Families who exercise at home want one upright stationary exercise bike that everybody in the house can use. Riders range from short teenagers to heavy adults. They share the bike in a dry living room, often in a flat, so it must be quiet and fit a corner. One person should be able to move it away afterwards without carrying its whole weight. It should stand without rocking on an ordinary floor.

Riders change seat and handlebar settings by hand, without tools. They choose the resistance with keys on a console. Pedalling should feel even, without a jerk at the top and bottom of each turn. The owner should have nothing to renew in whatever makes the resistance. The bike competes in the middle of the market, so the factory cost matters as much as the feel.

| Subject | Target or limit |
|---|---|
| Yearly volume | 30,000 |
| Factory cost | 120 euros or less |
| Rider | up to 125 kg |
| Other loads | 900 N on one pedal; 300 N at the handlebar's ends |
| Floor space, at any setting | 1,200 x 700 mm or less |
| Mass | 42 kg or less |
| Seat height | at least 210 mm of range, in steps of 30 mm or less |
| Seat fore and aft | at least 80 mm |
| Handlebar angle | at least 30 degrees of range |
| Force to release a setting | 40 N or less |
| Evenness | pedal speed swings by 15% or less at 60 rpm and 100 W |
| Resistance | set from the console; nothing for the owner to renew |
| Supply | the stocked 9 V, 2 A adapter with a 5.5 x 2.1 mm plug |
| Safety | ISO 20957, home use |

The designer's answer:

**Where the rider's weight goes**

A 125 kg rider puts 1,230 N on the seat. The worst place is with the seat fully up and back and the rider 60 mm behind the middle of its slide. That point is still 20 mm ahead of the rear feet, so the rear stabilizer goes under the seat's rearmost position.

The front feet stand 824 mm ahead of the rear ones. The rear feet then carry about 1,200 N, and the base rail sees 1,200 N x 0.457 m = 548 Nm just behind the seat tube. A 60 x 38 x 3 mm steel tube lying flat has a section modulus of about 6,400 mm3, which gives 86 MPa. Mild steel yields at 235 MPa. Aluminium would save mass, but 42 kg leaves room for steel and the cost aim favours it.

**An even pedal stroke within 42 kg**

At 60 rpm and 100 W, half a turn takes 50 J. I assume that a third of it, 17 J, comes and goes within the stroke. Holding the swing to 15% then needs 17 / (0.15 x 6.28²) = 2.9 kg m2 at the crank.

A wheel on the crank itself could have a rim radius of about 200 mm above the rail. It would weigh 2.9 / 0.2² = 72 kg, so the wheel must turn faster than the crank. A 135 mm radius pulley drives an 18 mm hub, a ratio of 7.5, and inertia counts by its square. A cast iron flywheel, 250 mm across with its brake ring and 6.1 kg, has about 0.06 kg m2. That makes 3.4 kg m2 at the crank.

The flywheel could stand in front of the crank or behind it. In front, at the same 243 mm spacing, its rim would run 36 mm into the front tube. Behind, it uses the space under the seat.

A ribbed belt is quieter than a chain. An idler on its back raises the wrap on the small hub from 123 to 168 degrees. In a fixed drive, a sprung idler would give way when the flywheel drives the pedals and the lower run pulls tight. A jack screw therefore sets the arm, and two screws lock it.

**Resistance that does not rub**

A felt pad is cheap, but it wears and the owner would have to renew it. Electromagnets would draw on the adapter through the whole ride. Six permanent magnets on a curved carrier need power only when the setting changes.

They face an aluminium ring, which carries the eddy currents, with the iron rim behind it to close the magnetic path. The ring is shrunk on by 0.3 mm. Aluminium outgrows iron by about 0.003 mm per degree at this size, so the grip lasts for roughly 100 degrees above room temperature.

A 2 W worm gear motor turns a crank disc of 8.5 mm throw, and a link swings the carrier. The worm holds the setting. Two nuts on the link's rod set the smallest gap to 2 mm.

**Settings changed without tools**

A round seat post would need a key to stop it turning, so the post is a 38 mm square tube with 2 mm walls. At the tube's mouth it carries 1,230 N x 0.3 m = 369 Nm. Through a pin hole its modulus is about 2,200 mm3, which gives 165 MPa, so I choose S355 steel. Eleven holes, 25 mm apart, give 250 mm along the leaning post, or 238 mm of height.

A spring pin locks the post positively, where a clamp would depend on how hard the rider tightens it. Its spring gives about 1.5 N/mm and is compressed by 14 mm at rest and 22 mm when pulled: 21 and 33 N. The knob is first loosened by half a turn, and tightening it takes out the play.

The same pin assembly locks the handlebar, which saves a second set of tools. Five holes, 9 degrees apart, give 36 degrees. With 300 N at the grips' ends, about 380 mm from the pivot, the pin carries 300 x 380 / 70 = 1.6 kN, or 33 MPa in shear. The seat slides on a rail and is clamped by a T-knob.

**Cranks and pedals**

900 N on a 170 mm crank makes 153 Nm, and also bends the shaft. The worst section is the square, 15.2 mm across, at the arm's inner face, where the end screw's 8 mm hole also weakens it. There about 225 MPa of shear and 160 MPa of bending combine to about 420 MPa. The shaft is 42CrMo4 bar bought at 30 HRC, which yields at around 700 MPa.

The loaded pedal's middle is 161 mm from the bike's middle, and the bearings are 52 mm apart. The nearer one carries 900 x 187 / 52 = 3.2 kN, and the belt's pull brings this to between 3.5 and 4 kN. A 6004 has a static rating of about 5 kN.

The pedals are moulded polypropylene on two oiled sintered bushes each, cheaper than ball bearings. A 100 g steel block below keeps each one upright.

**What 30,000 a year allows**

- Straight tubes are sawn, drilled and MIG welded in a jig. The upright, handlebar and handle are bent. The bearing shell's seats are bored after welding, because the heat would pull finished ones out of line.
- Flat brackets come from dies, so each has one thickness and holes clear of the bends. The index plate, whose holes lie in its curve, is drilled after bending.
- Shields, covers, caps and knobs are injection moulded. They need even walls, mostly 2.5 to 3 mm, and draft. Each shield's rear foot screw stands in a slot with 3 mm of travel, for shrinkage and heat.
- Crank arms are forged. The flywheel is sand cast, then turned.
- Bearings, bushes, belt, motor, magnets, display, socket and screws are bought in standard sizes.

**Order of assembly**

The frame is welded and coated first. The crank shaft goes in with its pulley, then the magnet carrier, motor, link and idler. The endless belt is hung on the hub before the flywheel drops into its open slots. Belt tension and magnet gap are set while everything is in reach.

The shields close over this, and the stabilizers are bolted on. The front cover is slid up the upright, the upright is screwed in, and the cover comes down over the screws. Remaining covers, cranks, pedals and seat follow.

**Check against the brief**

| Target | Verdict |
|---|---|
| 30,000 a year | met by the choice of processes |
| Cost | not costed; steel tube, plain pedal bushes and one pin design used twice serve it, while the freewheel that the drive needs adds to it; parts and labour have to be priced before release |
| 125 kg rider | missed; rail and post are below yield under the rider's plain weight, but ISO 20957 tests with 2.5 times his mass, and 165 x 2.5 = 412 MPa is above the post's 355, so it needs a thicker wall, still to be worked out; the nylon sleeve round the post is in doubt too, and is to be tested |
| 900 N on a pedal | to be tested; the doubts are the pedal's inner wall and the seat tube, whose front wall is cut through for the bearing shell |
| 300 N on the handlebar | to be tested; the webs between the index holes are only 2.5 to 3.3 mm wide |
| Floor space | met: about 1,060 mm with the console tilted fully forward, by 625 mm |
| Mass | met: 38 kg |
| Seat height | met: 238 mm in steps of 24 (250 and 25 along the post) |
| Seat fore and aft | met: 95 mm |
| Handlebar angle | met: 36 degrees |
| Release pull | to be tested; the pins need 33 N at full stroke, while the other hand takes the weight of the seat or handlebar off the pin, but the force that first loosens the pin knobs and the T-knob has still to be measured |
| Evenness | to be tested; 17 / (3.4 x 6.28²) = 13% |
| Resistance | met: set by keys, and nothing rubs |
| Supply | met: about 4.5 W of the adapter's 18 W |
| Moving it | met: lifted by the rear handle, it rolls on two front wheels, which bear part of the weight |
| Quiet | not shown; the belt helps, but the noise has to be measured |
| ISO 20957 | missed: 3.4 kg m2 is too much for pedals with neither freewheel nor stop brake; stability with the seat fully up and back is also to be tested |

The fixed drive was my trade for cost and simplicity, but its pedals turn until the flywheel stops and can strike a leg or a child's hand. Before release, a freewheel must let the pedals stop while the wheel runs on, and evenness has to be tested with it, because the wheel can then no longer push the pedals over the top and bottom. Its place has still to be worked out. At the crank it would have to pass 153 Nm. At the flywheel's hub 153 / 7.5 = 20 Nm is enough, but the hub is one piece with the wheel and would have to become a pulley on bearings of its own. The model still has the fixed drive, without a freewheel.

The carrier swings about one end, so at the lightest setting the end magnets stand 8.4 and 16.5 mm off the rim. The near one still drags, which limits how light the pedals get. That drag must be measured, and a longer throw worked out if it is too much for a teenager. The levelling feet travel only 5 mm, which is little for an old floor. How much more they need, and a longer screw with its knob set higher to give it, have still to be worked out; the model has the 5 mm.

design.py (build123d, millimetres) builds the pieces and their assembly, and ends with product, the parts list, where each made piece names the folder of its shop programs. Its other words: bodies: what moves as one, the first standing still; joins: how the copies of a body hold; joints: a tree, each at 0 in the pose drawn; stops: copies that meet at the end of a range; loops: pins that close a linkage; couples: gears, screws, belts and cables; springs: their two ends; cables: drawn only; order: each copy with the way it comes from, and how far; show: about six seconds of the product at work; along: threaded on before the wire is fixed; in_place: wound, tied or threaded where it sits; carries: the load of its use; yearly: how many are made in a year; spec: the ratings, loads, sizes and flows of such a product; turn: leaves its place by turning. Part 1 of 4:

FILE: design.py
"""Upright exercise bike: belt drive, rear flywheel, motor-set magnetic brake."""
from collections import namedtuple
from math import acos, atan2, cos, degrees, hypot, radians, sin, tan

from build123d import *


Tube = namedtuple("Tube", "w h wall r")
Length = namedtuple("Length", "tube start end mitres holes", defaults=((0, 0), ()))
Drill = namedtuple("Drill", "at along d depth tap", defaults=(0,))
Bend = namedtuple("Bend", "y angle r")
Sheet = namedtuple("Sheet", "t outline holes bends", defaults=((), ()))
X, Y, Z = Vector(1, 0, 0), Vector(0, 1, 0), Vector(0, 0, 1)
SIDES = (1, -1)  # right, left


def polar(r, angle):
    return Vector(r * cos(radians(angle)), r * sin(radians(angle)))


def leaning(x, z, angle):
    return Pos(x, 0, z) * Rot(0, angle, 0)


def side(x, z, out=0, hand=1):
    """A frame whose z points out of the bike's right (1) or left (-1) side, and whose y is up."""
    return Pos(x, -out * hand, z) * Rot(0, 0, 90 - 90 * hand) * Rot(90, 0, 0)


def facing(at, way):
    return Plane(at, z_dir=way).location


def both(half):
    """An outline from its -y half."""
    return [*half, *((x, -y, r) for x, y, r in reversed(half) if y)]


def oblong(x0, x1, y0, y1, r):
    return [(x0, y0, r), (x1, y0, r), (x1, y1, r), (x0, y1, r)]


def round_tube(d, wall):
    return Tube(d, d, wall, d / 2)


def allowance(bend, t):
    return radians(abs(bend.angle)) * (bend.r + k_factor(bend, t) * t)


def k_factor(bend, t):
    return 0.38 if bend.r <= t else 0.43 if bend.r <= 3 * t else 0.5


def unfolded(bend, t, height):
    """Where a height on a square flange lies in the flat."""
    return (abs(bend.y) + allowance(bend, t) + height - t - bend.r) * (1 if bend.y > 0 else -1)


FLIP = Rot(180, 0, 0)
WALL, SKIN, PLATE = 3, 2.5, 3
SQUEEZE, RIB = 0.1, 0.35  # a soft plug and its barbed rings stand so far into their seat
PILOT, CLEAR = 3.4, 4.5  # for 4.2 tapping screws
CRANK_LOCK, PLATE_LOCK, BRACKET_LOCK, SPRING_WASHER = (8.4, 13, 0.8), (8.1, 14.8, 2), (4.1, 7.6, 0.9), (4.3, 8, 0.5)  # washers under short screws, pressed flat: bore, outside, thickness

# Stabilizers
STAB, STAB_Z, FRONT_X = Tube(76, 38, 2, 4), 36, 845
DECK = STAB_Z + STAB.h / 2
BOLT_Y, LEVEL_Y, REAR_CAP_Y, FRONT_CAP_Y, CAP_LENGTH, CAP_FLOOR = 58, 268, 233, 209, 73, 13.4
CAP_SCREW, FOOT = (26, 245), (-21, 236)
WHEEL_X, WHEEL_Z, WHEEL_Y, WHEEL_D, WHEEL_W = 31, 33, 245, 56, 22
WHEEL_PIN = (10, 190, 260)  # diameter, from, to
HANDLE_D, HANDLE_R = 25, 50
HANDLE = [(38, 156, -50), (-64, 150, 61), (-64, -150, 61), (38, -156, -50)]
CRUSH_TUBE = Length(round_tube(16, 2.5), -STAB.w / 2, STAB.w / 2)
REAR_STAB = Length(STAB, -285, 285, holes=[
    *(Drill((-STAB.w / 2, 0, s * BOLT_Y), X, CRUSH_TUBE.tube.w, STAB.w) for s in SIDES),
    *(Drill((0, STAB.h / 2, s * LEVEL_Y), -Y, 9, STAB.h) for s in SIDES),
    *(Drill((k * CAP_SCREW[0], -STAB.h / 2, s * CAP_SCREW[1]), Y, PILOT, 4) for s in SIDES for k in SIDES)])
FRONT_STAB = Length(STAB, -234, 234, (30, -30), [
    *REAR_STAB.holes[:2], *(Drill((FOOT[0], -STAB.h / 2, s * FOOT[1]), Y, PILOT, 4) for s in SIDES)])
STAB_BEND = Bend(16, 90, PLATE)
STAB_BRACKET = Sheet(PLATE, oblong(-80, 80, -19, unfolded(STAB_BEND, PLATE, 60), 6), [(s * BOLT_Y, 0, 11) for s in SIDES], [STAB_BEND])

RAIL_X = STAB.w / 2 + PLATE
SEAT_LEAN, FRONT_LEAN, BAR_LEAN = -18, 12, -13
SEAT_FOOT, FRONT_FOOT, BRACE_Z = 482, 775, 335
SEAT, FRONT = leaning(SEAT_FOOT, DECK, SEAT_LEAN), leaning(FRONT_FOOT, DECK, FRONT_LEAN)
CRANK_X, CRANK_Z, FLY_X, FLY_Z = 458, 272, 215, 255
SHELL_D, SHELL_HALF, SHELL_BORE = 48, 32, 37
SHELL = (SEAT.inverse() * Pos(CRANK_X, 0, CRANK_Z)).position
SHIELD_FEET, FOOT_SLOTS, FOOT_Z = (130, 690), (3, 0), 33  # the front screw locates a shield; the rear one stands in a slot, for shrinkage and heat
PIN_S, SEAT_CLIP_S, FRONT_CLIP_S, POST_STOP_S, REED_S, REED_SCREW = 483, 505, 338, 112, 94, 12
SLEEVE_PEG_S, SLEEVE_PEG = 440, 8
SIDE_SCREW_S, FRONT_SCREWS_S = 312, (300, 335)  # the upright's screws lie above the shields, under the front cover
SEAT_TUBE = Length(Tube(48, 48, 2, 12), 0, 525, (SEAT_LEAN, 0), [
    Drill((24, 0, PIN_S), -X, 16.5, 9), Drill((0, 24, SEAT_CLIP_S), -Y, 12, 48), Drill((0, 24, POST_STOP_S), -Y, 6, 48),
    Drill((0, 24, SLEEVE_PEG_S), -Y, SLEEVE_PEG, 48), *(Drill((24, 0, REED_S + s * REED_SCREW), -X, PILOT, 4) for s in SIDES)])
MAST = Tube(50, 45, 2, 8)
WIRE_S = 70


def upright_holes(tube, x=0):
    return [Drill((x, tube.h / 2, SIDE_SCREW_S), -Y, 9, tube.h), *(Drill((tube.w / 2, 0, s), -X, 9, 6) for s in FRONT_SCREWS_S)]


FRONT_TUBE = Length(MAST, 0, 372, (FRONT_LEAN, 0), [Drill((-MAST.w / 2, 0, WIRE_S), X, 20, 9), Drill((0, MAST.h / 2, FRONT_CLIP_S), -Y, 12, MAST.h), *upright_holes(MAST)])
BRACE = Length(Tube(40, 20, 2, 3), *(foot + (BRACE_Z - DECK) * tan(radians(lean)) + half / cos(radians(lean)) for foot, lean, half in (
    (SEAT_FOOT, SEAT_LEAN, SEAT_TUBE.tube.w / 2), (FRONT_FOOT, FRONT_LEAN, -MAST.w / 2))), (-SEAT_LEAN, -FRONT_LEAN), [Drill((20, 0, 600), -X, 4, 4)])

# Drive, measured from the bike's middle toward its right side
BELT_OUT, RIBS, RIB_PITCH, RIB_DEPTH, BELT_BACK = 36, 6, 2.34, 2, 1.4  # ISO 9982 section PJ
PULLEY_R, HUB_R, PULLEY_WEB, PULLEY_BOLT_R = 135, 18, 42, 38
SHAFT_D, SHAFT_NECK, SHAFT_BOSS, BOSS_END, SHAFT_END = 20.01, 19.6, 25, 50, 83.5  # k5 under the bearings, relieved elsewhere
SQUARE, TAPER, SQUARE_START, SQUARE_RUN_OUT, SQUARE_GRIP = 14, 2, 64, 6, 0.04  # cotterless seats: the screw draws the arm up the taper until it is so tight
CRANK, CRANK_TILT, CRANK_IN, CRANK_BOSS, CRANK_EYE, CRANK_SEAT = 170, 6, 67, 26, (20, 36), 18  # the arms pass 10 clear of the discs
CRANK_RECESS, PULLER_THREAD, CRANK_WASHER = 22, 6.4, (8.4, 20, 3)  # M22 x 1, for a cycle crank puller
CRANK_LINE = [(0, 15.5), (18, 15.5), (CRANK - 35, sum(CRANK_EYE) / 2), (CRANK, sum(CRANK_EYE) / 2)]  # the forging's parting
PEDAL_THREAD, PEDAL_PITCH = 14.29, 1.27  # 9/16-20
CRANK_BEARING, SMALL_BEARING = (20, 27, 42, 12), (10, 15.1, 26, 8)  # 6004 and 6000: bore, inner ring, outside, width
SHELL_SEAT, HUB_SEAT = CRANK_BEARING[2] + 0.01, SMALL_BEARING[2] - 0.01  # H7 for rings that stand, a press fit for rings that turn
SHELL_SHOULDER, SEAT_END = SHELL_HALF - CRANK_BEARING[3], SHELL_HALF + 4.5
SHAFT = [(0, -SHAFT_END), (SHAFT_NECK / 2, -SHAFT_END), (SHAFT_NECK / 2, -SEAT_END - 1), (SHAFT_D / 2, -SEAT_END), (SHAFT_D / 2, -SHELL_SHOULDER), (SHAFT_NECK / 2, 1 - SHELL_SHOULDER),
         (SHAFT_NECK / 2, SHELL_SHOULDER - 1), (SHAFT_D / 2, SHELL_SHOULDER), (SHAFT_D / 2, SHELL_HALF), (SHAFT_BOSS / 2, SHELL_HALF), (SHAFT_BOSS / 2, BOSS_END),
         (SHAFT_NECK / 2, BOSS_END + 8), (SHAFT_NECK / 2, SHAFT_END), (0, SHAFT_END)]
RING_GROOVE = (19, 1.3)  # DIN 471, for a 20 mm shaft
SHAFT_HOLES = [Drill((0, 0, s * SHAFT_END), -s * Z, 6.8, 26, 8) for s in SIDES]
PULLEY_BOLTS = [polar(PULLEY_BOLT_R, 45 + 90 * k) for k in range(4)]
FLANGE = Sheet(4, 100, [(0, 0, SHAFT_BOSS + 0.2), *((p.X, p.Y, 9) for p in PULLEY_BOLTS)])
REED_X, MAGNET_OUT = SEAT_TUBE.tube.w / 2 + 3, 30
REED_GAP = 0.2  # under the clamp's feet, so that its screws squeeze the switch
MAGNET_R = hypot(SHELL.X - REED_X, SHELL.Z - REED_S)
FLY_R, FLY_RIM, FLY_HALF, HUB, HUB_BORE, HUB_NECK, SPACER = 125, 101, 19, (-23, 44), 21, 27, 4
IRON_R, RING_SHRINK = 122.5, 0.3  # the eddy currents run in an aluminium ring, shrunk on so tight that it grips to 110 C
CHEEKS = (HUB[0] - SPACER, HUB[1] + SPACER)
AXLE_THREAD = 10
SPACER_TUBE = Length(round_tube(14, 1.9), 0, SPACER)
BEARING_SPACER = Length(SPACER_TUBE.tube, HUB[0] + SMALL_BEARING[3], HUB[1] - SMALL_BEARING[3])
IDLER, IDLER_PIVOT, IDLER_R = Vector(66, -20), Vector(-34, -60), 23  # from the flywheel's axle
IDLER_LOCK, IDLER_SWING, IDLER_REACH = (IDLER + IDLER_PIVOT) / 2, 12, (IDLER - IDLER_PIVOT).length  # the swing takes belts of 1038 to 1080
IDLER_SLOT = [IDLER_PIVOT + (IDLER_LOCK - IDLER_PIVOT).rotate(Axis.Z, s * IDLER_SWING) for s in SIDES]
IDLER_OUT = BELT_OUT - SMALL_BEARING[3]
JACK_X, JACK_GAP, JACK_LENGTH, JACK_NUT, JACK_BEND = 66, 15, 60, (10, 17, 30), Bend(16, 90, PLATE)  # the jack screw pushes a tab of the arm
JACK_TAB = [(JACK_X + 14, 13, 2), (JACK_X + 14, unfolded(JACK_BEND, PLATE, 17), 3), (JACK_X - 14, unfolded(JACK_BEND, PLATE, 17), 3), (JACK_X - 14, 13, 2)]
IDLER_ARM = Sheet(PLATE, [(-13, -13, 11), (IDLER_REACH + 13, -13, 11), (IDLER_REACH + 13, 13, 11), *JACK_TAB, (-13, 13, 11)], [(k * IDLER_REACH / 2, 0, 8.2) for k in range(3)], [JACK_BEND])

GAP, MAGNET_T, CARRIER_W, CARRIER_ARC, MAGNET_ANGLES = 2, 8, 30, (-112, -15), range(-82, -21, 12)  # the poles alternate
CARRIER_R = FLY_R + GAP + MAGNET_T
CARRIER_PIVOT, CARRIER_PIN = polar(CARRIER_R + PLATE + 5, -108), polar(CARRIER_R + PLATE + 3, -36)
CARRIER = Sheet(PLATE, oblong(-CARRIER_W / 2, CARRIER_W / 2, 0, radians(CARRIER_ARC[1] - CARRIER_ARC[0]) * (CARRIER_R + PLATE / 2), 0),
                bends=[Bend(0, CARRIER_ARC[1] - CARRIER_ARC[0], CARRIER_R)])
CARRIER_TUBE = Length(round_tube(10, 1.9), CHEEKS[0] + 0.3, CHEEKS[1] - 0.3)
CARRIER_SCREW, CARRIER_THREAD, CARRIER_WASHER = 100, 18, (6.4, 12, 1.6)  # its plain shank runs through the tube and both cheeks
LINK_LENGTH, THROW, LINK_OUT = 70, 8.5, 15.5  # two nuts on the link's rod set its length, and so the gap
ROD_RISE, ROD_LENGTH, ROD_EYE, LINK_BEND, LINK_BUSH = 11, 65, 7, Bend(14, 90, 2), (6.06, 8.04, 3, 1)
EYE_OUT = LINK_OUT + ROD_RISE - ROD_EYE / 2
LINK_ANGLE = degrees(atan2(*tuple(CARRIER_PIN - CARRIER_PIVOT)[1::-1])) - 90
MOTOR = Vector(FLY_X, FLY_Z) + CARRIER_PIN + polar(LINK_LENGTH + THROW, LINK_ANGLE)
MOTOR_BACK, MOTOR_FACE, MOTOR_SCREWS = -20, 8, [(x, y) for x in (-24, 24) for y in (-14, 14)]
DISC_UNDER, SET_SCREW = MOTOR_FACE + 1.5, Drill((13.5, 0, MOTOR_FACE + 4.4), -X, 2.5, 11.5, 3)
LINK = Sheet(2, oblong(-8, 8, -8, unfolded(LINK_BEND, 2, ROD_RISE + 8), 3), [(0, 0, 8), (0, unfolded(LINK_BEND, 2, ROD_RISE), 6.6)], [LINK_BEND])
MOTOR_BEND, MOTOR_FEET = Bend(-MOTOR_BACK - 2, 90, 2), (-20, 20)
MOTOR_BRACKET = Sheet(2, oblong(-34, 34, -12, unfolded(MOTOR_BEND, 2, MOTOR.Y - DECK + 24), 4), [
    *((x, 0, CLEAR) for x in MOTOR_FEET), *((x, unfolded(MOTOR_BEND, 2, MOTOR.Y - DECK + y), CLEAR) for x, y in MOTOR_SCREWS)], [MOTOR_BEND])
BASE_RAIL = Length(Tube(38, 60, 3, 5), RAIL_X, FRONT_X - RAIL_X, holes=[
    *(Drill((STAB_Z - FOOT_Z, s * 30, x), -s * Y, 3.3, 5, 4) for x in SHIELD_FEET for s in SIDES), *(Drill((-19, 0, MOTOR.X + x), X, 3.3, 5, 4) for x in MOTOR_FEET)])
LEFT_BEND, RIGHT_BEND = Bend(-CHEEKS[0] - PLATE, 90, PLATE), Bend(PLATE - CHEEKS[1], 90, PLATE)


def cheek(bend, x, y):
    return x, unfolded(bend, PLATE, FLY_Z - DECK + y)


CHEEK = [(-74, -90, 10), (-22, 18, 8), (-4.2, 18, 1.5), (-4.2, -4.2, 4), (4.2, -4.2, 4), (4.2, 18, 1.5), (24, 18, 8), (86, -90, 10)]
GUSSET, GUSSETS = Sheet(PLATE, [(0, 0, 1.5), (0, -24, 1.5), (5, -24, 1.5), (18, -6, 1.5), (18, 0, 1.5)]), (CHEEK[0][0] + 8, CHEEK[-1][0] - 5)  # under the cheek that overhangs the rail
FLY_BRACKET = Sheet(PLATE, [*((*cheek(RIGHT_BEND, x, y), r) for x, y, r in CHEEK), *((*cheek(LEFT_BEND, x, y), r) for x, y, r in CHEEK[::-1])], [
    *((*cheek(b, CARRIER_PIVOT.X, CARRIER_PIVOT.Y), 6.4) for b in (LEFT_BEND, RIGHT_BEND)),
    (*cheek(RIGHT_BEND, IDLER_PIVOT.X, IDLER_PIVOT.Y), 8.2),
    (*cheek(RIGHT_BEND, IDLER_SLOT[0].X, IDLER_SLOT[0].Y), 10.6, *cheek(RIGHT_BEND, IDLER_SLOT[1].X, IDLER_SLOT[1].Y))], [LEFT_BEND, RIGHT_BEND])

# Pedals: z runs out along the spindle from the crank's eye
PEDAL_IN, PEDAL_OUT, PEDAL_RIM, PEDAL_PARTING, PEDAL_TOP, SPINDLE_END = 18, 98, -12, -3, 14, 86
INNER_BUSH, OUTER_BUSH, BUSH_FLANGE = (14, 18, 14), (12, 16, 12), 2  # bore, outside, length
PEDAL = [(-49, PEDAL_IN, 30), (49, PEDAL_IN, 30), (62, 64, 50), (38, PEDAL_OUT, 34), (-38, PEDAL_OUT, 34), (-62, 64, 50)]
KEEL, KEEL_BOTTOM, WEIGHT = (68, 40, 16), -38, 20  # place along the spindle, length, width
KEEL_END = KEEL[0] + KEEL[2] / 2 + WALL
WEIGHT_HOLE = Drill((0, -KEEL[2] / 2, WEIGHT / 2), Y, 4, KEEL[2])
KEEL_HOLES = [Drill((0, KEEL[0] + s * (KEEL_END - KEEL[0]), KEEL_BOTTOM + WEIGHT / 2), -s * Y, d, WALL) for s, d in zip(SIDES, (4.1, 10))]  # for the pin, and for the anvil behind the weight
WEIGHT_PIN = 18
PEDAL_RIBS, KEEL_RIB = (28.3, 44), 70.6  # carry the foot to the bushes
CLIP_Z = KEEL_END + BUSH_FLANGE + 0.2
STRAP_T, STRAP_RISE, STRAP_TAIL, STRAP_LUGS = 2, 58, -62, (22, -8.5)
STRAP_BEND = Bend(STRAP_RISE - STRAP_LUGS[0], 180, (PEDAL_OUT - PEDAL_IN) / 2)
STRAP_OUTER = STRAP_BEND.y + allowance(STRAP_BEND, STRAP_T) + STRAP_RISE
STRAP = Sheet(STRAP_T, [(-15, -10, 6), (15, -10, 6), (15, STRAP_OUTER - STRAP_TAIL, 14), (-15, STRAP_OUTER - STRAP_TAIL, 14)], [
    (-5, y, 4, 5, y) for y in (0, *(STRAP_OUTER - STRAP_LUGS[1] + 14 * k for k in (-2, -1, 0, 1, 2)))], [STRAP_BEND])

# Pull pins: z runs out from the face that the barrel clamps
BARREL, BARREL_THREAD, BARREL_HEX, BARREL_BORE, BARREL_FLOOR, PIN_STROKE = 40, 27, 17, 11.1, 34, 8
PIN = [(0, -6), (3.3, -6), (3.95, -1.5), (3.95, 0.5), (5.5, 0.5), (5.5, 8), (3.75, 8), (3.75, BARREL_FLOOR - PIN_STROKE), (3, BARREL_FLOOR - PIN_STROKE), (3, 52), (0, 52)]
PIN_SOCKET = (3, PIN[0][1], PIN[0][1] + 2.5)  # a key holds the pin by it while the knob is screwed on: across flats, from, to
KNOB_HOLE, KNOB_THREAD = Drill((0, 0, BARREL), Z, 5, 15.5, 6), 13.8
SPRING_WIRE, SPRING_D, SPRING_FITTED, SPRING_FREE = 1, 10, BARREL_FLOOR - PIN[5][1], 40

# Seat
SEAT_RAIL_Z, SEAT_X, SEAT_STEP, SEAT_STEPS, TICK_S, TICK_DEPTH = 998, 135, 25, 11, 580, 0.3
SEAT_RAIL = Length(Tube(26, 56, 2, 9), 18, 244, holes=[Drill((-13, 0, x), X, PILOT, 4) for x in (31, 224)])
POST = Length(Tube(38, 38, 2, 10), 365, (SEAT_RAIL_Z - 13 - DECK) / cos(radians(SEAT_LEAN)), (0, SEAT_LEAN),
              [Drill((19, 0, PIN_S + SEAT_STEP * k), -X, 8, 6) for k in range(SEAT_STEPS)])
TICKS, TICK_HALF = [TICK_S + SEAT_STEP * k for k in range(SEAT_STEPS + 1)], 7
SLEEVE_FOOT, SLEEVE_SPLIT, SLEEVE_COLLAR, SLEEVE_BANDS = 350, 1.5, 3, ((352, 392), (492, 526))  # two halves, hung on the tube's mouth and pegged into its sides
SLEEVE_BORE, SLEEVE_SHELL, SLEEVE_BAND, SLEEVE_RIM = 38.5, 43, 43.7, 46.4  # only the bands bear on the tube, whose seam lies between the halves
CARRIAGE_HALF, CARRIAGE_TOP, CLAMP_ANGLE = 45, 22, -45
CLAMP_FACE = Vector(19, -4) + polar(9, CLAMP_ANGLE)  # on the rail's corner
SHOE_LENGTH, SHOE_W, SHOE_EDGE, SHOE_T, SHOE_LUGS, SHOE_ROOM, CLAMP_THREAD = 40, 10, -0.9, 3.5, 6, 6.8, 12  # the shoe lies between the screw and the rail


def clamp_corner(out, across):
    return *tuple(CLAMP_FACE + polar(out, CLAMP_ANGLE) + polar(across, CLAMP_ANGLE + 90))[:2], 1


CARRIAGE = [(-35, -19, 8), (-22, -19, 1), (-22, -13.3, 1), (-28.1, -13.3, 5), (-28.1, 13, 8), (28.3, 13, 8),
            *(clamp_corner(out, s * (SHOE_W / 2 + 0.4)) for out, s in ((-1.25, 1), (SHOE_ROOM, 1), (SHOE_ROOM, -1), (0.65, -1))), (22, -24, 2),
            *(clamp_corner(SHOE_ROOM + CLAMP_THREAD, across) for across in (-9, 9)), (35, 0, 10), (35, CARRIAGE_TOP, 6), (-35, CARRIAGE_TOP, 6)]
PLATE_SCREWS, SEAT_STUDS = (-28, 0, 28), [(-40, 58), (-40, -58), (38, 48), (38, -48)]
CARRIAGE_HOLES = [*(Drill((0, CARRIAGE_TOP, z), -Y, 6.8, 9, 8) for z in PLATE_SCREWS),
                  Drill(CLAMP_FACE + polar(SHOE_ROOM + CLAMP_THREAD, CLAMP_ANGLE), -polar(1, CLAMP_ANGLE), 6.8, CLAMP_THREAD + 0.2, 8)]
SEAT_PLATE = Sheet(4, both([(-55, -75, 12), (53, -60, 12)]), [*((x, 0, 9) for x in PLATE_SCREWS), *((x, y, 9) for x, y in SEAT_STUDS)])
SADDLE_TILT = 8
SADDLE = Pos(0, 0, 15) * Rot(0, -SADDLE_TILT, 0)
SADDLE_PLAN = [(-122, 0), (-106, -70), (-60, -130), (10, -152), (64, -124), (102, -70), (145, -42), (194, -31), (219, -18), (225, 0)]
SADDLE_LEVELS = [(0, 1, 1), (22, 0.995, 0.99), (42, 0.975, 0.95), (56, 0.94, 0.87), (65, 0.88, 0.73), (70, 0.8, 0.52), (72, 0.7, 0.25)]  # height, length, width
PAN = both([(-104, -80, 70), (0, -150, 70), (72, -92, 60), (108, -37, 90), (204, -20, 16)])

# Upright and handlebar
KNEE_S, PIVOT_S, UPRIGHT_R, UPRIGHT_TOP = 526, 516, 400, 44
KNEE = (FRONT * Pos(0, 0, KNEE_S)).position
BAR = leaning(KNEE.X, KNEE.Z, BAR_LEAN) * Pos(0, 0, PIVOT_S)
UPRIGHT = [(FRONT * Pos(0, 0, FRONT_TUBE.end + 4)).position, KNEE, (BAR * Pos(0, 0, UPRIGHT_TOP)).position]
UPRIGHT = [(BAR.inverse() * Pos(p)).position for p in UPRIGHT]

SPIGOT_TUBE = Tube(45, 40, 3, 6)  # 1 under the mast's bore; it is welded, and screwed, against the front wall
SPIGOT_SHIFT = (MAST.w - SPIGOT_TUBE.w) / 2 - MAST.wall
SPIGOT = Length(SPIGOT_TUBE, 250, 425, holes=upright_holes(SPIGOT_TUBE, -SPIGOT_SHIFT))
LIMIT_R, TILT_STEP, INDEX_R, INDEX_ARC, JAW, INDEX_T = 26, 9, 72, 50, 26, 5

UPRIGHT_HOLES = [Drill((0, MAST.h / 2, 0), -Y, 18, MAST.h), Drill((0, MAST.h / 2, LIMIT_R), -Y, 24.5, MAST.h)]
PIVOT_TUBE = Length(Tube(18, 18, 3, 9), -JAW + 1.7, JAW - 1.7)
INDEX_CORNER = Bend(0, 90 - INDEX_ARC / 2, INDEX_T)
INDEX_HALF = (INDEX_R - 2 * INDEX_T) * sin(radians(INDEX_ARC / 2)) + 4 * cos(radians(INDEX_ARC / 2)) + 2 * INDEX_T
INDEX_LEG = (INDEX_R - 2 * INDEX_T) * cos(radians(INDEX_ARC / 2)) - 4 * sin(radians(INDEX_ARC / 2)) - MAST.w / 2
INDEX_BENDS = [INDEX_CORNER._replace(y=INDEX_LEG)]
INDEX_BENDS += [Bend(INDEX_LEG + allowance(INDEX_CORNER, INDEX_T) + 4, INDEX_ARC, INDEX_R - INDEX_T)]
INDEX_BENDS += [INDEX_CORNER._replace(y=INDEX_BENDS[1].y + allowance(INDEX_BENDS[1], INDEX_T) + 4)]
INDEX = Sheet(INDEX_T, oblong(-14, 14, 0, INDEX_BENDS[2].y + allowance(INDEX_CORNER, INDEX_T) + INDEX_LEG, 0), bends=INDEX_BENDS)
INDEX_HOLES = [Drill(Vector(0, -MAST.w / 2, INDEX_HALF) + way * INDEX_R, -way, 8, INDEX_T + 2) for way in (Y.rotate(Axis.X, TILT_STEP * k) for k in range(-2, 3))]
BAR_D, BAR_WALL, BAR_R, GRIP_D, PAD_END = 25, 2.5, 75, 32, 97
WEB_X, CROSS_Z, BAR_RISE = -INDEX_R - 7 - PLATE, 60, 62
CROSS = BAR * leaning(WEB_X - BAR_D / 2, CROSS_Z, -BAR_RISE - BAR_LEAN)
HORN = [Vector(0, 228, 0), Vector(191, 197, 0), Vector(345, 174, 75)]
HANDLEBAR = [*(Vector(p.X, -p.Y, p.Z) for p in HORN[::-1]), *HORN]
ELBOW = (HORN[1] - HORN[0]).get_angle(-Y) / 2
PADS = [Pos(0, -s * HORN[0].Y) * Rot(0, 0, s * (90 - ELBOW)) for s in SIDES]
PAD = both([(3, -40, 70), (62, -76.5, 3), (85, -50, 3), (26, 0, 58)])
PAD_BOSSES = [Vector(BAR_R / sin(radians(ELBOW)), 0) - polar(BAR_R, s * 28) for s in SIDES]
SENSOR, SENSOR_R, SENSOR_HALF, SENSOR_BOSS = Rot(0, 22, 0), 16.5, 130, 108
HUMP, HUMP_HALF = [(-24, -12, 1), (44, -12, 1), (43, 20, 2), (22, 19, 60), (-21, 25, 20)], 41
CONTACT_Y, CONTACT, CONTACT_T = 87, [(-11.2, 1, 1), (11.2, 1, 1), (11.2, 39, 10), (-11.2, 39, 10)], 0.5
CONTACT_R = SENSOR_R - CONTACT_T  # the plates lie flush, in pockets
GRIP = [HORN[0] + (HORN[1] - HORN[0]).normalized() * (PAD_END + 1.5), *HORN[1:]]
GRIP_TUBE = round_tube(GRIP_D, (GRIP_D - BAR_D) / 2 + 0.3)
BAR_SCREWS = [*(pad * Pos(p) for pad in PADS for p in PAD_BOSSES), *(SENSOR * Pos(0, s * SENSOR_BOSS) for s in SIDES)]
BAR_HOLES = [hole for at in BAR_SCREWS for way in [Plane(at).z_dir] for hole in (
    Drill(at.position + way * BAR_D / 2, -way, 9.5, 8), Drill(at.position - way * BAR_D / 2, way, CLEAR, 4))]
BAR_HOLES += [Drill((SENSOR * Pos(0, y, BAR_D / 2)).position, -Plane(SENSOR).z_dir, 9.5, 8) for y in (-CONTACT_Y, 0, CONTACT_Y)]

# Console: x runs up its face, z out of it
CONSOLE = leaning(673.5, 1173, -51)
RIM_Z, BACK_Z, BEZEL = -20, -42, Pos(0, 0, 24) * Rot(0, 4.7, 0)
CASE = both([(-14, 0, 700), (3, -129, 30), (115, -138, 1500), (297, -113, 14), (309, 0, 700)])
FACE = [(RIM_Z, CASE, 0), (Pos(0, 0, -15) * BEZEL, CASE, 1.8), (BEZEL, both([(-6, 0, 500), (3, -88, 4), (130, -109, 800), (294, -96, 4), (305, 0, 500)]), 0)]
BACK = [(0, CASE, 0), (4, CASE, 0.12), (RIM_Z - BACK_Z, both([(18, 0, 500), (24, -92, 20), (120, -100, 900), (272, -86, 14), (280, 0, 500)]), 0)]
PANEL = both([(86, 0, 400), (97, -90, 6), (170, -95, 900), (325, -87, 6)])
KEYPAD, LENS = Sheet(0.2, [(91, 0, 300), (97, -65, 2), (205, -65, 2), (205, 65, 2), (97, 65, 2)]), Sheet(1, oblong(209, 258, -47, 47, 2))
LIP = oblong(76, 90, -32, 32, 3)
KEY_HOLE = 21  # the overlay flexes into it
KEYS = [*((190, y) for y in (-39, -13, 13, 39)), *((x, y) for x in (152, 118) for y in (-40, 0, 40))]
GRILLE_PLAN = both([(-1, 0, 500), (7, -85, 3), (80, -97, 3), (73, -40, 2), (56, -40, 2)])
GRILLE = Sheet(0.8, GRILLE_PLAN, [(x, y, 3) for row in range(14) for k in range(-18, 19) for y in [5 * k + 2.5 * (row % 2)] for x in [5 + 4.8 * row + y * y / 1100]
                                  if abs(y) < 80.5 + 0.75 * row and (x < 52 or abs(y) > 44)])
TAPE, TAPE_WINDOW = Sheet(0.5, GRILLE_PLAN), both([(3, 0, 500), (10.5, -81.5, 2), (75.5, -92, 2), (69.5, -44, 2), (52, -44, 2)])  # a frame of foam tape in a groove lets the steel move on the ABS
BOARD_Z, BOARD_T, BOARD = -10, 1.6, oblong(98, 264, -62, 62, 3)
BOARD_SCREWS, CASE_SCREWS = [(x, y) for x in (104, 171, 258) for y in (-56, 56)], [(x, s * y) for x, y in ((36, 110), (266, 101)) for s in SIDES]
CONSOLE_SCREWS, WIRE_HOLE, SPEAKER = [(x, y) for x in (45, 122) for y in (-15, 15)], (84, 26), (42, 58, 40, 14)
CONSOLE_PLATE = Sheet(PLATE, oblong(22, 135, -33, 33, 4), [*((x, y, CLEAR) for x, y in CONSOLE_SCREWS), (WIRE_HOLE[0], 0, WIRE_HOLE[1])])

# Pivot bracket and cover, from the pivot, with z along the upright
WEB_TOP, COVER_SCREW, COVER_HOLE, COVER_HALF = 70, (-50, 10), 3.4, 38
PLATE_ENDS = [(BAR.inverse() * CONSOLE * Pos(x, 0, BACK_Z - PLATE)).position for x in (26, 108)]
JAW_BENDS = [Bend(s * (JAW - PLATE), 90, PLATE) for s in SIDES]
JAW_PLAN = [(16, -20, 14), (20, 40, 30), *((p.X, p.Z, 2) for p in PLATE_ENDS[::-1]), (-62, WEB_TOP, 6)]
PIVOT_BRACKET = Sheet(PLATE, [(z, unfolded(b, PLATE, x - WEB_X), r) for b, way in zip(JAW_BENDS[::-1], SIDES) for x, z, r in JAW_PLAN[::way]], [
    (0, 0, 16.5), *((z, unfolded(b, PLATE, x - WEB_X), d) for b in JAW_BENDS for x, z, d in ((0, 0, 8.2), (0, LIMIT_R, 8.2)))], JAW_BENDS)
JAW_TAPS = [Drill((COVER_SCREW[1], s * (JAW + PLATE), COVER_SCREW[0] - WEB_X), -s * Y, 2.5, PLATE, 3) for s in SIDES]
PIVOT_COVER = [(-185, oblong(-132, 77, -40.5, 40.5, 16), 0), (50, oblong(-87.5, 25, -37.5, 37.5, 13), 0)]
COVER_TOP = [(-160, 46.5, 0), (-81.5, 46.5, 0), (-80.5, 66.5, 0), (-55, 79.5, 0), (-54, 96, 0), (-28, 96, 0), (110, 203.7, 0), (110, 260, 0), (-160, 260, 0)]
COVER_BOTTOM = [(-160, -90, 0), (110, -90, 0), (110, 33, 0), (-25, -42, 30), (-160, -4, 0)]

# Shields, seen from the right: the middle outline and the side face, corner by corner
SHIELD_HALF, SKIRT_HALF, DRUM_OUT, DRUM_R, OPENING_R = 62, 108, 67, 169, 150
SPINE = [(-20, 5, 4), (884, 5, 4), (880, 160, 300), (907, 303, 4), (722, 433, 4), (672, 385, 60), (430, 480, 900), (160, 542, 4), (-9, 297, 4), (34, 215, 50), (-14, 88, 20)]
FLANK = [(2, 43, 4), (828, 43, 4), (812, 215, 300), (838, 351, 4), (795, 382, 4), (735, 250, 90), (420, 421, 900), (163, 528, 4), (0, 297, 4), (76, 178, 22), (8, 97, 20)]
SHIELD = [(0, SPINE, 0), (8, SPINE, 0.8), (SHIELD_HALF, FLANK, 0)]
REAR_SKIRT = [(0, [(-54, 20, 4), (88, 20, 4), (42, 100, 50), (-50, 66, 8)], 0), (SKIRT_HALF, [(-28, 23, 4), (80, 23, 4), (34, 90, 46), (-25, 70, 10)], 0)]
FRONT_SKIRT = [(0, [(716, 20, 4), (902, 20, 4), (896, 86, 18), (812, 98, 90)], 0), (SKIRT_HALF, [(732, 23, 4), (884, 23, 4), (881, 75, 14), (808, 84, 80)], 0)]
SHIELD_SCREWS = [(240, 508), (620, 388), (735, 385), (862, 200)]
JACK = (770, 130)
TAIL, TAIL_CLIPS = leaning(6, 288, -55), (70, 220)
NOSE = leaning(717, 428, 35)
TAIL_CROWN = [(-9, -10, 2), (298, -10, 2), (282, 56, 34), (150, 65, 1500), (6, 58, 22)]
TAIL_FLANK = [(-2, -10, 2), (290, -10, 2), (277, 41, 24), (150, 47, 1500), (9, 42, 16)]
TAIL_BAND, TAIL_RIBS, BADGE = 35, 8, (197, 40)
TOP_COVER = [(SEAT.inverse() * leaning(288, 474, 20), both([(-142, -8, 6), (-100, -53, 30), (123, -53, 30)]), 0),
             (SEAT.inverse() * leaning(310, 573, 12), both([(-68, -7, 6), (-42, -38, 30), (49, -36, 18)]), 0)]
NOSE_RIM, NOSE_PLAN = FRONT.inverse() * NOSE * Pos(0, 0, 0.3), both([(0, -8, 3), (91, -62, 5), (144, -62, 20), (229, -8, 10)])
FRONT_COVER = [(NOSE_RIM, NOSE_PLAN, 0), (Pos(0, 0, 3) * NOSE_RIM, NOSE_PLAN, 0.08),
               (FRONT.inverse() * leaning(775, 465, 20), both([(0, -7, 3), (48, -36, 40), (112, -36, 18), (140, -8, 14)]), 0)]
BAYONET, LUG_W, LUG_CATCH = 12, 16, 3  # a disc comes off when it is turned clockwise so far
DISH = -6.5
DISC = [(20, DISH - 1.5), (69, DISH - 1.5), (71, DISH), (98, DISH), (99, -1), (122, 10), (159, 4.5), (165.9, 3.5), (166, 0)]
DISC_BACK = [(163.5, 0), (163.2, 1.4), (158.7, 2), (122.4, 7.4), (101.2, -2.7), (100.2, DISH - SKIN), (72, DISH - SKIN), (70, DISH - 4), (20, DISH - 4)]
STAR_TIP, STAR_VALLEY, STAR_SCREW_R, STAR_HEIGHT, STAR_FLOOR = (96, 13), 34, 83, 5, 1.5


# Features
def corners_of(corners):
    """Each corner (x, y, radius) with the ways in and out and its turn. A radius that has no room is made smaller."""
    points = [Vector(x, y) for x, y, _ in corners]
    sides = [q - p for p, q in zip(points, points[1:] + points[:1])]
    turns = [atan2(sides[k - 1].cross(s).Z, sides[k - 1].dot(s)) for k, s in enumerate(sides)]
    legs = [c[2] * abs(tan(t / 2)) for c, t in zip(corners, turns)]
    room = [min(1, 0.96 * s.length / max(a + b, 1e-9)) for s, a, b in zip(sides, legs, legs[1:] + legs[:1])]
    return [(p, corners[k][2] * min(room[k - 1], room[k]), sides[k - 1].normalized(), sides[k].normalized(), turns[k]) for k, p in enumerate(points)]


def rounded(corners, inset=0):
    """A wire round corners that run anticlockwise, moved inward by inset."""
    arcs = []
    for p, r, a, b, turn in corners_of(corners):
        p += Z.cross(a + b) * (inset / (1 + a.dot(b)))
        r = r and max(r - inset * (1 if turn > 0 else -1), 0.4)
        leg = r * abs(tan(turn / 2))
        arcs.append((p - a * leg, p + (b - a).normalized() * r * (1 / cos(turn / 2) - 1), p + b * leg))
    return Wire([edge for arc, then in zip(arcs, arcs[1:] + arcs[:1]) for edge in (
        [Edge.make_three_point_arc(*arc)] if arc[0] != arc[2] else []) + [Edge.make_line(arc[2], then[0])]])


def hull(levels, wall=0, smooth=False):
    """A loft up through levels (height or place, corners, inset); with wall, the room inside it, open below."""
    drops = [0.4 * abs(wall)] * (len(levels) - 1) + [wall]
    return Solid.make_loft([(at if isinstance(at, Location) else Pos(0, 0, at)) * Pos(0, 0, -drop) * rounded(corners, inset + wall)
                            for (at, corners, inset), drop in zip(levels, drops)], ruled=not smooth)


def prism(corners, z0, z1, draft=0, inset=0):
    """An outline from z0 to z1, narrowing toward z1 by its draft."""
    if draft:
        return hull([(z0, corners, inset), (z1, corners, inset + abs(z1 - z0) * tan(radians(draft)))])
    return Solid.extrude(Face(Pos(0, 0, z0) * rounded(corners, inset)), Z * (z1 - z0))


def peg(at, d, length, draft=0, way=Z):
    """A round pin from a point, narrowing along its way by its draft."""
    plane = Plane(at, z_dir=way)
    return Solid.make_cone(d / 2, d / 2 - length * tan(radians(draft)), length, plane) if draft else Solid.make_cylinder(d / 2, length, plane)


def long_peg(at, d, slot, length, draft=0):
    """A peg that is drawn out along x by slot."""
    return Pos(at) * prism(oblong(-(d + slot) / 2, (d + slot) / 2, -d / 2, d / 2, 0.47 * d), 0, length, draft) if slot else peg(at, d, length, draft)


def spun(profile):
    """A profile (radius, z) revolved about z."""
    return Solid.revolve(Face(Wire.make_polygon([(r, 0, z) for r, z in profile])), 360, Axis.Z)


def stepped(*steps):
    """A pin's profile from (diameter, from, to)."""
    return [(0, steps[0][1]), *((d / 2, z) for d, z0, z1 in steps for z in (z0, z1)), (0, steps[-1][2])]


def turned(corners):
    """A profile with round corners (radius, z, corner radius) revolved about z."""
    return Solid.revolve(Face(Plane.XZ * rounded(corners)), 360, Axis.Z)


def barb(r, top):
    """A plug's ring, from its lead-in to its back."""
    return [(r + SQUEEZE, top - 1.5), (r + RIB, top - 0.3), (r + RIB, top), (r + SQUEEZE, top + 0.4)]


def hexagon(flats):
    return [(*tuple(polar(flats / 2 / cos(radians(30)), 60 * k))[:2], 0) for k in range(6)]


def cut(*shapes):
    add(list(shapes), mode=Mode.SUBTRACT)


def shelled(levels, wall, smooth=False):
    add(hull(levels, 0, smooth))
    cut(hull(levels, wall))


def drilled(holes):
    """Holes at their finished size; a blind tapped one keeps its drill's end."""
    for hole in holes:
        thread = hole.depth - 4 * (hole.depth > 20)
        cut(peg(Vector(hole.at) - hole.along, hole.d, hole.depth + 1, way=hole.along))
        if hole.tap:
            cut(peg(Vector(hole.at) - hole.along, hole.tap, thread + 1, way=hole.along))


def tube_section(tube, plane=Plane.XY):
    with BuildSketch(plane) as section:
        for less, mode in ((0, Mode.ADD), (tube.wall, Mode.SUBTRACT)):
            if 2 * tube.r == tube.w:
                Circle(tube.r - less, mode=mode)
            else:
                RectangleRounded(tube.w - 2 * less, tube.h - 2 * less, tube.r - less, mode=mode)
    return section.sketch


def sawn(length):
    """A length of tube along z, mitred across x, and its holes."""
    extrude(tube_section(length.tube, Plane.XY.offset(length.start - 50)), length.end - length.start + 100)
    for z, mitre, keep in zip((length.start, length.end), length.mitres, (Keep.TOP, Keep.BOTTOM)):
        split(bisect_by=Plane(Pos(0, 0, z) * Rot(0, -mitre, 0)), keep=keep)
    drilled(length.holes)


def bent(tube, points, radius):
    with BuildLine() as path:
        FilletPolyline(*points, radius=radius)
    way = (Vector(points[1]) - Vector(points[0])).normalized()
    toward = way.cross(Vector(points[2]) - Vector(points[1])).cross(way)
    sweep(tube_section(tube, Plane(points[0], toward, way)), path.wire())


def stamped(sheet):
    """A blank on z = 0 with its holes and slots, folded outward from y = 0 along lines parallel to x."""
    with BuildSketch() as blank:
        Circle(sheet.outline / 2) if isinstance(sheet.outline, int) else add(Face(rounded(sheet.outline)))
        for x, y, w, *end in (hole for hole in sheet.holes if len(hole) > 3):
            SlotArc(Edge.make_line((x, y), end), w, mode=Mode.SUBTRACT)
    holes = [Wire.make_circle(hole[2] / 2, Plane(hole[:2])) for hole in sheet.holes if len(hole) == 3]
    flat, t = Solid.extrude(Face(blank.face().outer_wire(), [*blank.face().inner_wires(), *holes]), Z * sheet.t), sheet.t
    strip = lambda a, b: (flat & prism(oblong(-999, 999, min(a, b), max(a, b), 0), -1, t + 1) or Part()).solids() if abs(a - b) > 1e-6 else []
    parts = []
    for s in SIDES:
        place, start = Location(), 0
        for bend in (b for b in sheet.bends if (b.y >= 0) == (s > 0)):
            parts += [place * p for p in strip(start, bend.y)]
            start = bend.y + s * allowance(bend, t)
            box, centre = strip(bend.y, start)[0].bounding_box(), Vector(0, bend.y, t + bend.r)
            section = Face(Wire.make_polygon([(box.min.X, bend.y, 0), (box.max.X, bend.y, 0), (box.max.X, bend.y, t), (box.min.X, bend.y, t)]))
            parts.append(place * Solid.revolve(section, bend.angle, Axis(centre, X * s)))
            place *= Pos(centre) * Rot(s * bend.angle, 0, 0) * Pos(0, -start, -centre.Z)
        parts += [place * p for p in strip(start, s * 999)]
    add(parts if sheet.bends else flat)


def simple(feature, *sizes):
    with BuildPart() as piece:
        feature(*sizes)
    return piece.part


def vees(r, depth=RIB_DEPTH):
    """The 40 degree grooves of a PJ pulley of radius r, or the belt's ribs."""
    mouth = RIB_PITCH / 2 - 0.15
    floor = mouth - depth * tan(radians(20))
    return [(r - drop, BELT_OUT + (k - (RIBS - 1) / 2) * RIB_PITCH + z) for k in range(RIBS) for drop, z in ((0, -mouth), (depth, -floor), (depth, floor), (0, mouth))]


# Frame and stabilizers
def make_base_rail(): return simple(sawn, BASE_RAIL)
def make_front_tube(): return simple(sawn, FRONT_TUBE)
def make_brace(): return simple(sawn, BRACE)
def make_rear_stabilizer(): return simple(sawn, REAR_STAB)
def make_front_stabilizer(): return simple(sawn, FRONT_STAB)
def make_crush_tube(): return simple(sawn, CRUSH_TUBE)
def make_stabilizer_bracket(): return simple(stamped, STAB_BRACKET)
def make_flywheel_bracket(): return simple(stamped, FLY_BRACKET)
def make_gusset(): return simple(stamped, GUSSET)
def make_wheel_pin(): return simple(add, peg((0, 0, 0), WHEEL_PIN[0], WHEEL_PIN[2] - WHEEL_PIN[1]))


def make_seat_tube():
    with BuildPart() as piece:
        sawn(SEAT_TUBE)
        with Locations(SHELL):  # the bearing shell's saddle
            Cylinder(SHELL_D / 2, 60, rotation=(90, 0, 0), mode=Mode.SUBTRACT)
    return piece.part


def make_bearing_shell():
    with BuildPart() as piece:
        Cylinder(SHELL_D / 2, 2 * SHELL_HALF)
        with Locations(Pos(0, 0, SHELL_HALF), FLIP * Pos(0, 0, SHELL_HALF)):  # 6004 seats
            CounterBoreHole(SHELL_BORE / 2, SHELL_SEAT / 2, CRANK_BEARING[3], SHELL_HALF)
    return piece.part


def make_handle():
    with BuildPart() as piece:
        bent(round_tube(HANDLE_D, 1.5), HANDLE, HANDLE_R)
        split(bisect_by=Plane.XY)
    return piece.part


def cap_body(wall=0):
    """A stabilizer cap with a crowned, sloping end; z along the tube, y up from the floor."""
    section = [(-44.5, CAP_FLOOR, 5), (44.5, CAP_FLOOR, 5), (42.5, 59, 5), (0, 67, 200), (-42.5, 59, 5)]
    crown = Pos(0, STAB_Z, CAP_LENGTH) * Rot(-16, 0, 0) * peg((0, -70, -190), 380 - 2 * wall, 140, way=Y)
    return (prism(section, -wall / 3, 90, 0.55, wall) & crown).solid()


REAR_CAP_HOLES = [((0, 70, LEVEL_Y - REAR_CAP_Y), -Y, 44, 20), ((0, 8, LEVEL_Y - REAR_CAP_Y), Y, 10, 12), *(((s * CAP_SCREW[0], 8, CAP_SCREW[1] - REAR_CAP_Y), Y, CLEAR, 12) for s in SIDES)]


def make_rear_cap():
    with BuildPart() as piece:
        add(cap_body())
        cut(cap_body(WALL), *(peg(at, d, depth, way=way) for at, way, d, depth in REAR_CAP_HOLES))
    return piece.part


def wheel_window(hand):
    middle = WHEEL_Y - FRONT_CAP_Y
    return Rot(0, -90 * hand, 0) * prism(oblong(hand * middle - 12, hand * middle + 12, -20, 100, 1), -90, WHEEL_D / 2 + 1.5 - WHEEL_X, 0.55)


def foot_hole(hand):
    return peg((hand * FOOT[0], -40, FOOT[1] - FRONT_CAP_Y), CLEAR, 60, way=Y)


def make_front_cap(hand):
    with BuildPart() as piece:
        add(cap_body())
        cut(cap_body(WALL), wheel_window(hand), foot_hole(hand))
    return piece.part


def make_wheel():
    with BuildPart() as piece:
        r, w = WHEEL_D / 2, WHEEL_W / 2
        half = [(r, 0), (r - 0.2, w - 1), (r - 1.2, w), (r - 2.8, w), (r - 3, 1.5), (8.2, 1.5), (8, w), (5.25, w), (5.15, 0)]
        add(spun([*half, *((x, -z) for x, z in half[-2:0:-1])]))
    return piece.part


def level_knob_body(wall=0):
    dome = turned([(0, -wall / 3, 0), (21 - wall, -wall / 3, 0), (20.6 - wall, 7 - wall, 5 - wall), (0, 11 - wall, 0)])
    return dome + hull([(2, oblong(-18.5, 18.5, -7, 7, 4), 0), (18, oblong(-17, 17, -5, 5, 3.5), 0)], wall)


def make_level_knob():
    with BuildPart() as piece:
        add(level_knob_body())
        cut(level_knob_body(2.2))
        add(peg((0, 0, 18), 19.8, 18, 1, -Z) & level_knob_body(1.1))
        cut(prism(hexagon(13.15), -1, 6.3), prism(oblong(-5.5, 5.5, -3, 3, 2), 6, 15.5, 2))  # takes the M8 head
    return piece.part


# Drive
def make_flange(): return simple(stamped, FLANGE)
def make_spacer(): return simple(sawn, SPACER_TUBE)

def make_bearing_spacer(): return simple(sawn, BEARING_SPACER)

def flat(z):
    """How far a face of the square taper lies from the axis."""
    return SQUARE / 2 + (SHAFT_END - z) * tan(radians(TAPER))


def make_crank_shaft():
    start, end = SQUARE_START - SQUARE_RUN_OUT, SHAFT_END + 1
    with BuildPart() as piece:
        add(spun(SHAFT))
        face = side(0, 0) * prism([(flat(start), start, SQUARE_RUN_OUT), (20, start, 0), (20, end, 0), (flat(end), end, 0)], -15, 15)
        with PolarLocations(0, 4):
            cut(face, FLIP * face)
        with BuildSketch(Plane.XY.offset(-SHELL_HALF)):
            Circle(SHAFT_D)
            Circle(RING_GROOVE[0] / 2, mode=Mode.SUBTRACT)
        extrude(amount=-RING_GROOVE[1], mode=Mode.SUBTRACT)
        drilled(SHAFT_HOLES)
    return piece.part


def make_pulley():
    with BuildPart() as piece:
        low, top = BELT_OUT - 9, PULLEY_WEB + WALL
        add(spun([(SHAFT_BOSS / 2 + 0.1, PULLEY_WEB), (PULLEY_R - 4.4, PULLEY_WEB), (PULLEY_R - 4.2, low), (PULLEY_R, low), *vees(PULLEY_R), (PULLEY_R, top),
                  (54, top), (51, top + 1), (SHAFT_BOSS / 2 + 0.2, top + 1)]))
        add(spun([(53, PULLEY_WEB), (55.4, PULLEY_WEB), (55.2, low + 6), (53.2, low + 6)]))
        with PolarLocations(0, 18, 10):
            add(prism(oblong(54, PULLEY_R - 3, -1.1, 1.1, 0), PULLEY_WEB, low + 6, 1))
        with PolarLocations(MAGNET_R, 2):
            add(peg((0, 0, PULLEY_WEB), 16.6, PULLEY_WEB - MAGNET_OUT, 1, -Z))
            cut(peg((0, 0, MAGNET_OUT), 12.15, 4), peg((0, 0, MAGNET_OUT), 10.5, PULLEY_WEB - MAGNET_OUT, 1))
        cut(*(peg(p + Z * 40, SPACER_TUBE.tube.w + 0.06, 10) for p in PULLEY_BOLTS))  # steel sleeves take the bolts' squeeze and the drive
    return piece.part


def crank_forging():
    """The arm runs along +y, cranked outward from its boss to its eye."""
    with BuildPart() as piece:
        for (y, mid), (z0, z1), r in ((CRANK_LINE[0], (0, CRANK_BOSS), 17.5), (CRANK_LINE[-1], CRANK_EYE, 14.5)):
            with Locations((0, y)):
                add(turned([(0, z0, 0), (r - 0.1 * (mid - z0), z0, 2), (r, mid, 0), (r - 0.1 * (z1 - mid), z1, 2), (0, z1, 0)]))
        sections = [Plane((0, y, z), X, -Y) * rounded([(-w + 0.8, -t, 3), (w - 0.8, -t, 3), (w, 0, 0), (w - 0.8, t, 3), (-w + 0.8, t, 3), (-w, 0, 0)])
                    for (y, z), w, t in zip(CRANK_LINE, (12.5, 12, 10.5, 10.5), (6.5, 6.5, 6, 6))]
        add(Solid.make_loft(sections, ruled=True))
    return piece.part


def make_crank():
    with BuildPart() as piece:
        add(crank_forging())
        with BuildSketch():
            Rectangle(*[2 * flat(CRANK_IN) - SQUARE_GRIP] * 2)
        extrude(amount=CRANK_SEAT, taper=TAPER, mode=Mode.SUBTRACT)
        cut(peg((0, 0, CRANK_SEAT), CRANK_RECESS - 1, CRANK_BOSS), peg((0, 0, CRANK_BOSS - PULLER_THREAD), CRANK_RECESS, CRANK_BOSS), peg((0, CRANK, 0), PEDAL_THREAD, 50))
    return piece.part


def make_crank_cap():
    r = CRANK_RECESS / 2
    return simple(add, spun([(r - 1.8, -2.9), (r - 0.2, -2.9), *barb(r, -1.2), (r + SQUEEZE, 0), (r + 1.4, 0), (r + 1.35, 0.9), (r + 0.5, 1.5), (7, 2.2), (0, 2.4), (0, 0.9), (r - 1.9, 0)]))


SPANNER = (15, 0, PEDAL_IN - BUSH_FLANGE - 0.2)  # flats: across, from, to
JOURNALS = [(INNER_BUSH[0] - 0.04, SPANNER[2], PEDAL_IN + INNER_BUSH[2]), (OUTER_BUSH[0] - 0.04, PEDAL_IN + INNER_BUSH[2] + 3, SPINDLE_END)]  # diameter, from, to
CLIP_GROOVE = (10, CLIP_Z, CLIP_Z + 1.25)  # at the free end, where nothing bends the spindle
SPINDLE = [(PEDAL_THREAD, -15, 0), (18, *SPANNER[1:]), JOURNALS[0], (*JOURNALS[1][:2], CLIP_Z), CLIP_GROOVE, (JOURNALS[1][0], CLIP_GROOVE[2], SPINDLE_END)]


def make_spindle():
    with BuildPart() as piece:
        add(spun(stepped(*SPINDLE)))
        with Locations([(0, s * (SPANNER[0] / 2 + 3), sum(SPANNER[1:]) / 2) for s in SIDES]):
            Box(30, 6, SPANNER[2] - SPANNER[1], mode=Mode.SUBTRACT)
    return piece.part


PEDAL_LEVELS = [(PEDAL_PARTING, PEDAL, 0), (PEDAL_TOP - 8, PEDAL, 0.6), (PEDAL_TOP - 2.5, PEDAL, 3), (PEDAL_TOP, PEDAL, 9)]
PEDAL_ROOM = [(PEDAL_RIM, PEDAL, 0), *PEDAL_LEVELS[1:]]
KEEL_PLAN = oblong(-KEEL[1] / 2, KEEL[1] / 2, KEEL[0] - KEEL[2] / 2, KEEL[0] + KEEL[2] / 2, 0.4)


def strap_lug(y, z, way):
    """A lug with a barbed head, which the strap's slot is pulled over."""
    plan = [(-6, -1.5, 0), (6, -1.5, 0), (6, STRAP_T + 0.1, 0), (8.4, STRAP_T + 0.1, 0), (6.5, STRAP_T + 3, 0), (-6.5, STRAP_T + 3, 0), (-8.4, STRAP_T + 0.1, 0), (-6, STRAP_T + 0.1, 0)]
    return Pos(0, y, z) * Rot(0, 0, 90 - 90 * way) * prism(plan, -1.4, 1.4)


def pedal_bore():
    """The seats of the two bushes."""
    step = PEDAL_IN + INNER_BUSH[2]
    return Rot(-90, 0, 0) * spun(stepped((INNER_BUSH[1] - 0.06, -40, step), (OUTER_BUSH[1] - 0.06, step, KEEL_END + 1)))


def pedal_moulding():
    """y runs out along the spindle, z is up."""
    with BuildPart() as piece:
        add(hull([(PEDAL_RIM, PEDAL, 0.2), *PEDAL_LEVELS]))
        cut(hull(PEDAL_ROOM, WALL))
        roof = PEDAL_TOP - 1
        add(prism(KEEL_PLAN, roof - 1, KEEL_BOTTOM, 0.55, -3))
        cut(prism(KEEL_PLAN, KEEL_BOTTOM, KEEL_BOTTOM + WEIGHT, 0.55, -0.3), prism(KEEL_PLAN, KEEL_BOTTOM + WEIGHT, roof - 2, 0.55, 0.5))
        add([prism(oblong(-70, 70, y - 1.6, y + 1.6, 0), roof, PEDAL_RIM, 0.55) & hull(PEDAL_ROOM, WALL / 2) for y in PEDAL_RIBS])
        add(prism(oblong(-KEEL[1] / 2 - 1, KEEL[1] / 2 + 1, KEEL_RIB - 1.6, KEEL_RIB + 1.6, 0), roof - 1, PEDAL_RIM, 0.55))
        add(prism(oblong(-10, 10, PEDAL_IN, PEDAL_IN + 3.4, 1), PEDAL_PARTING, STRAP_LUGS[0] + 5, 0.55))
        add([strap_lug(PEDAL_IN + 0.1, STRAP_LUGS[0], -1), strap_lug(PEDAL_OUT - 0.1, STRAP_LUGS[1], 1)])
        add(prism(oblong(-20, 20, PEDAL_OUT - 2, PEDAL_OUT + 6.5, 3), PEDAL_PARTING, PEDAL_PARTING + 2.8))  # the strap's keeper
        cut(prism(oblong(-15.5, 15.5, PEDAL_OUT, PEDAL_OUT + 3, 0), PEDAL_PARTING, 0), pedal_bore())
    return piece.part


def make_pedal():
    with BuildPart() as piece:
        add(pedal_moulding())
        drilled(KEEL_HOLES)
    return piece.part


def make_pedal_weight():
    with BuildPart() as piece:
        add(Pos(0, -KEEL[0]) * prism(KEEL_PLAN, 0, WEIGHT))
        drilled([WEIGHT_HOLE])
    return piece.part


def make_strap(): return simple(stamped, STRAP)


FLY_WINDOW = [(44, 0, 8), (94, -34, 9), (94, 34, 9)]
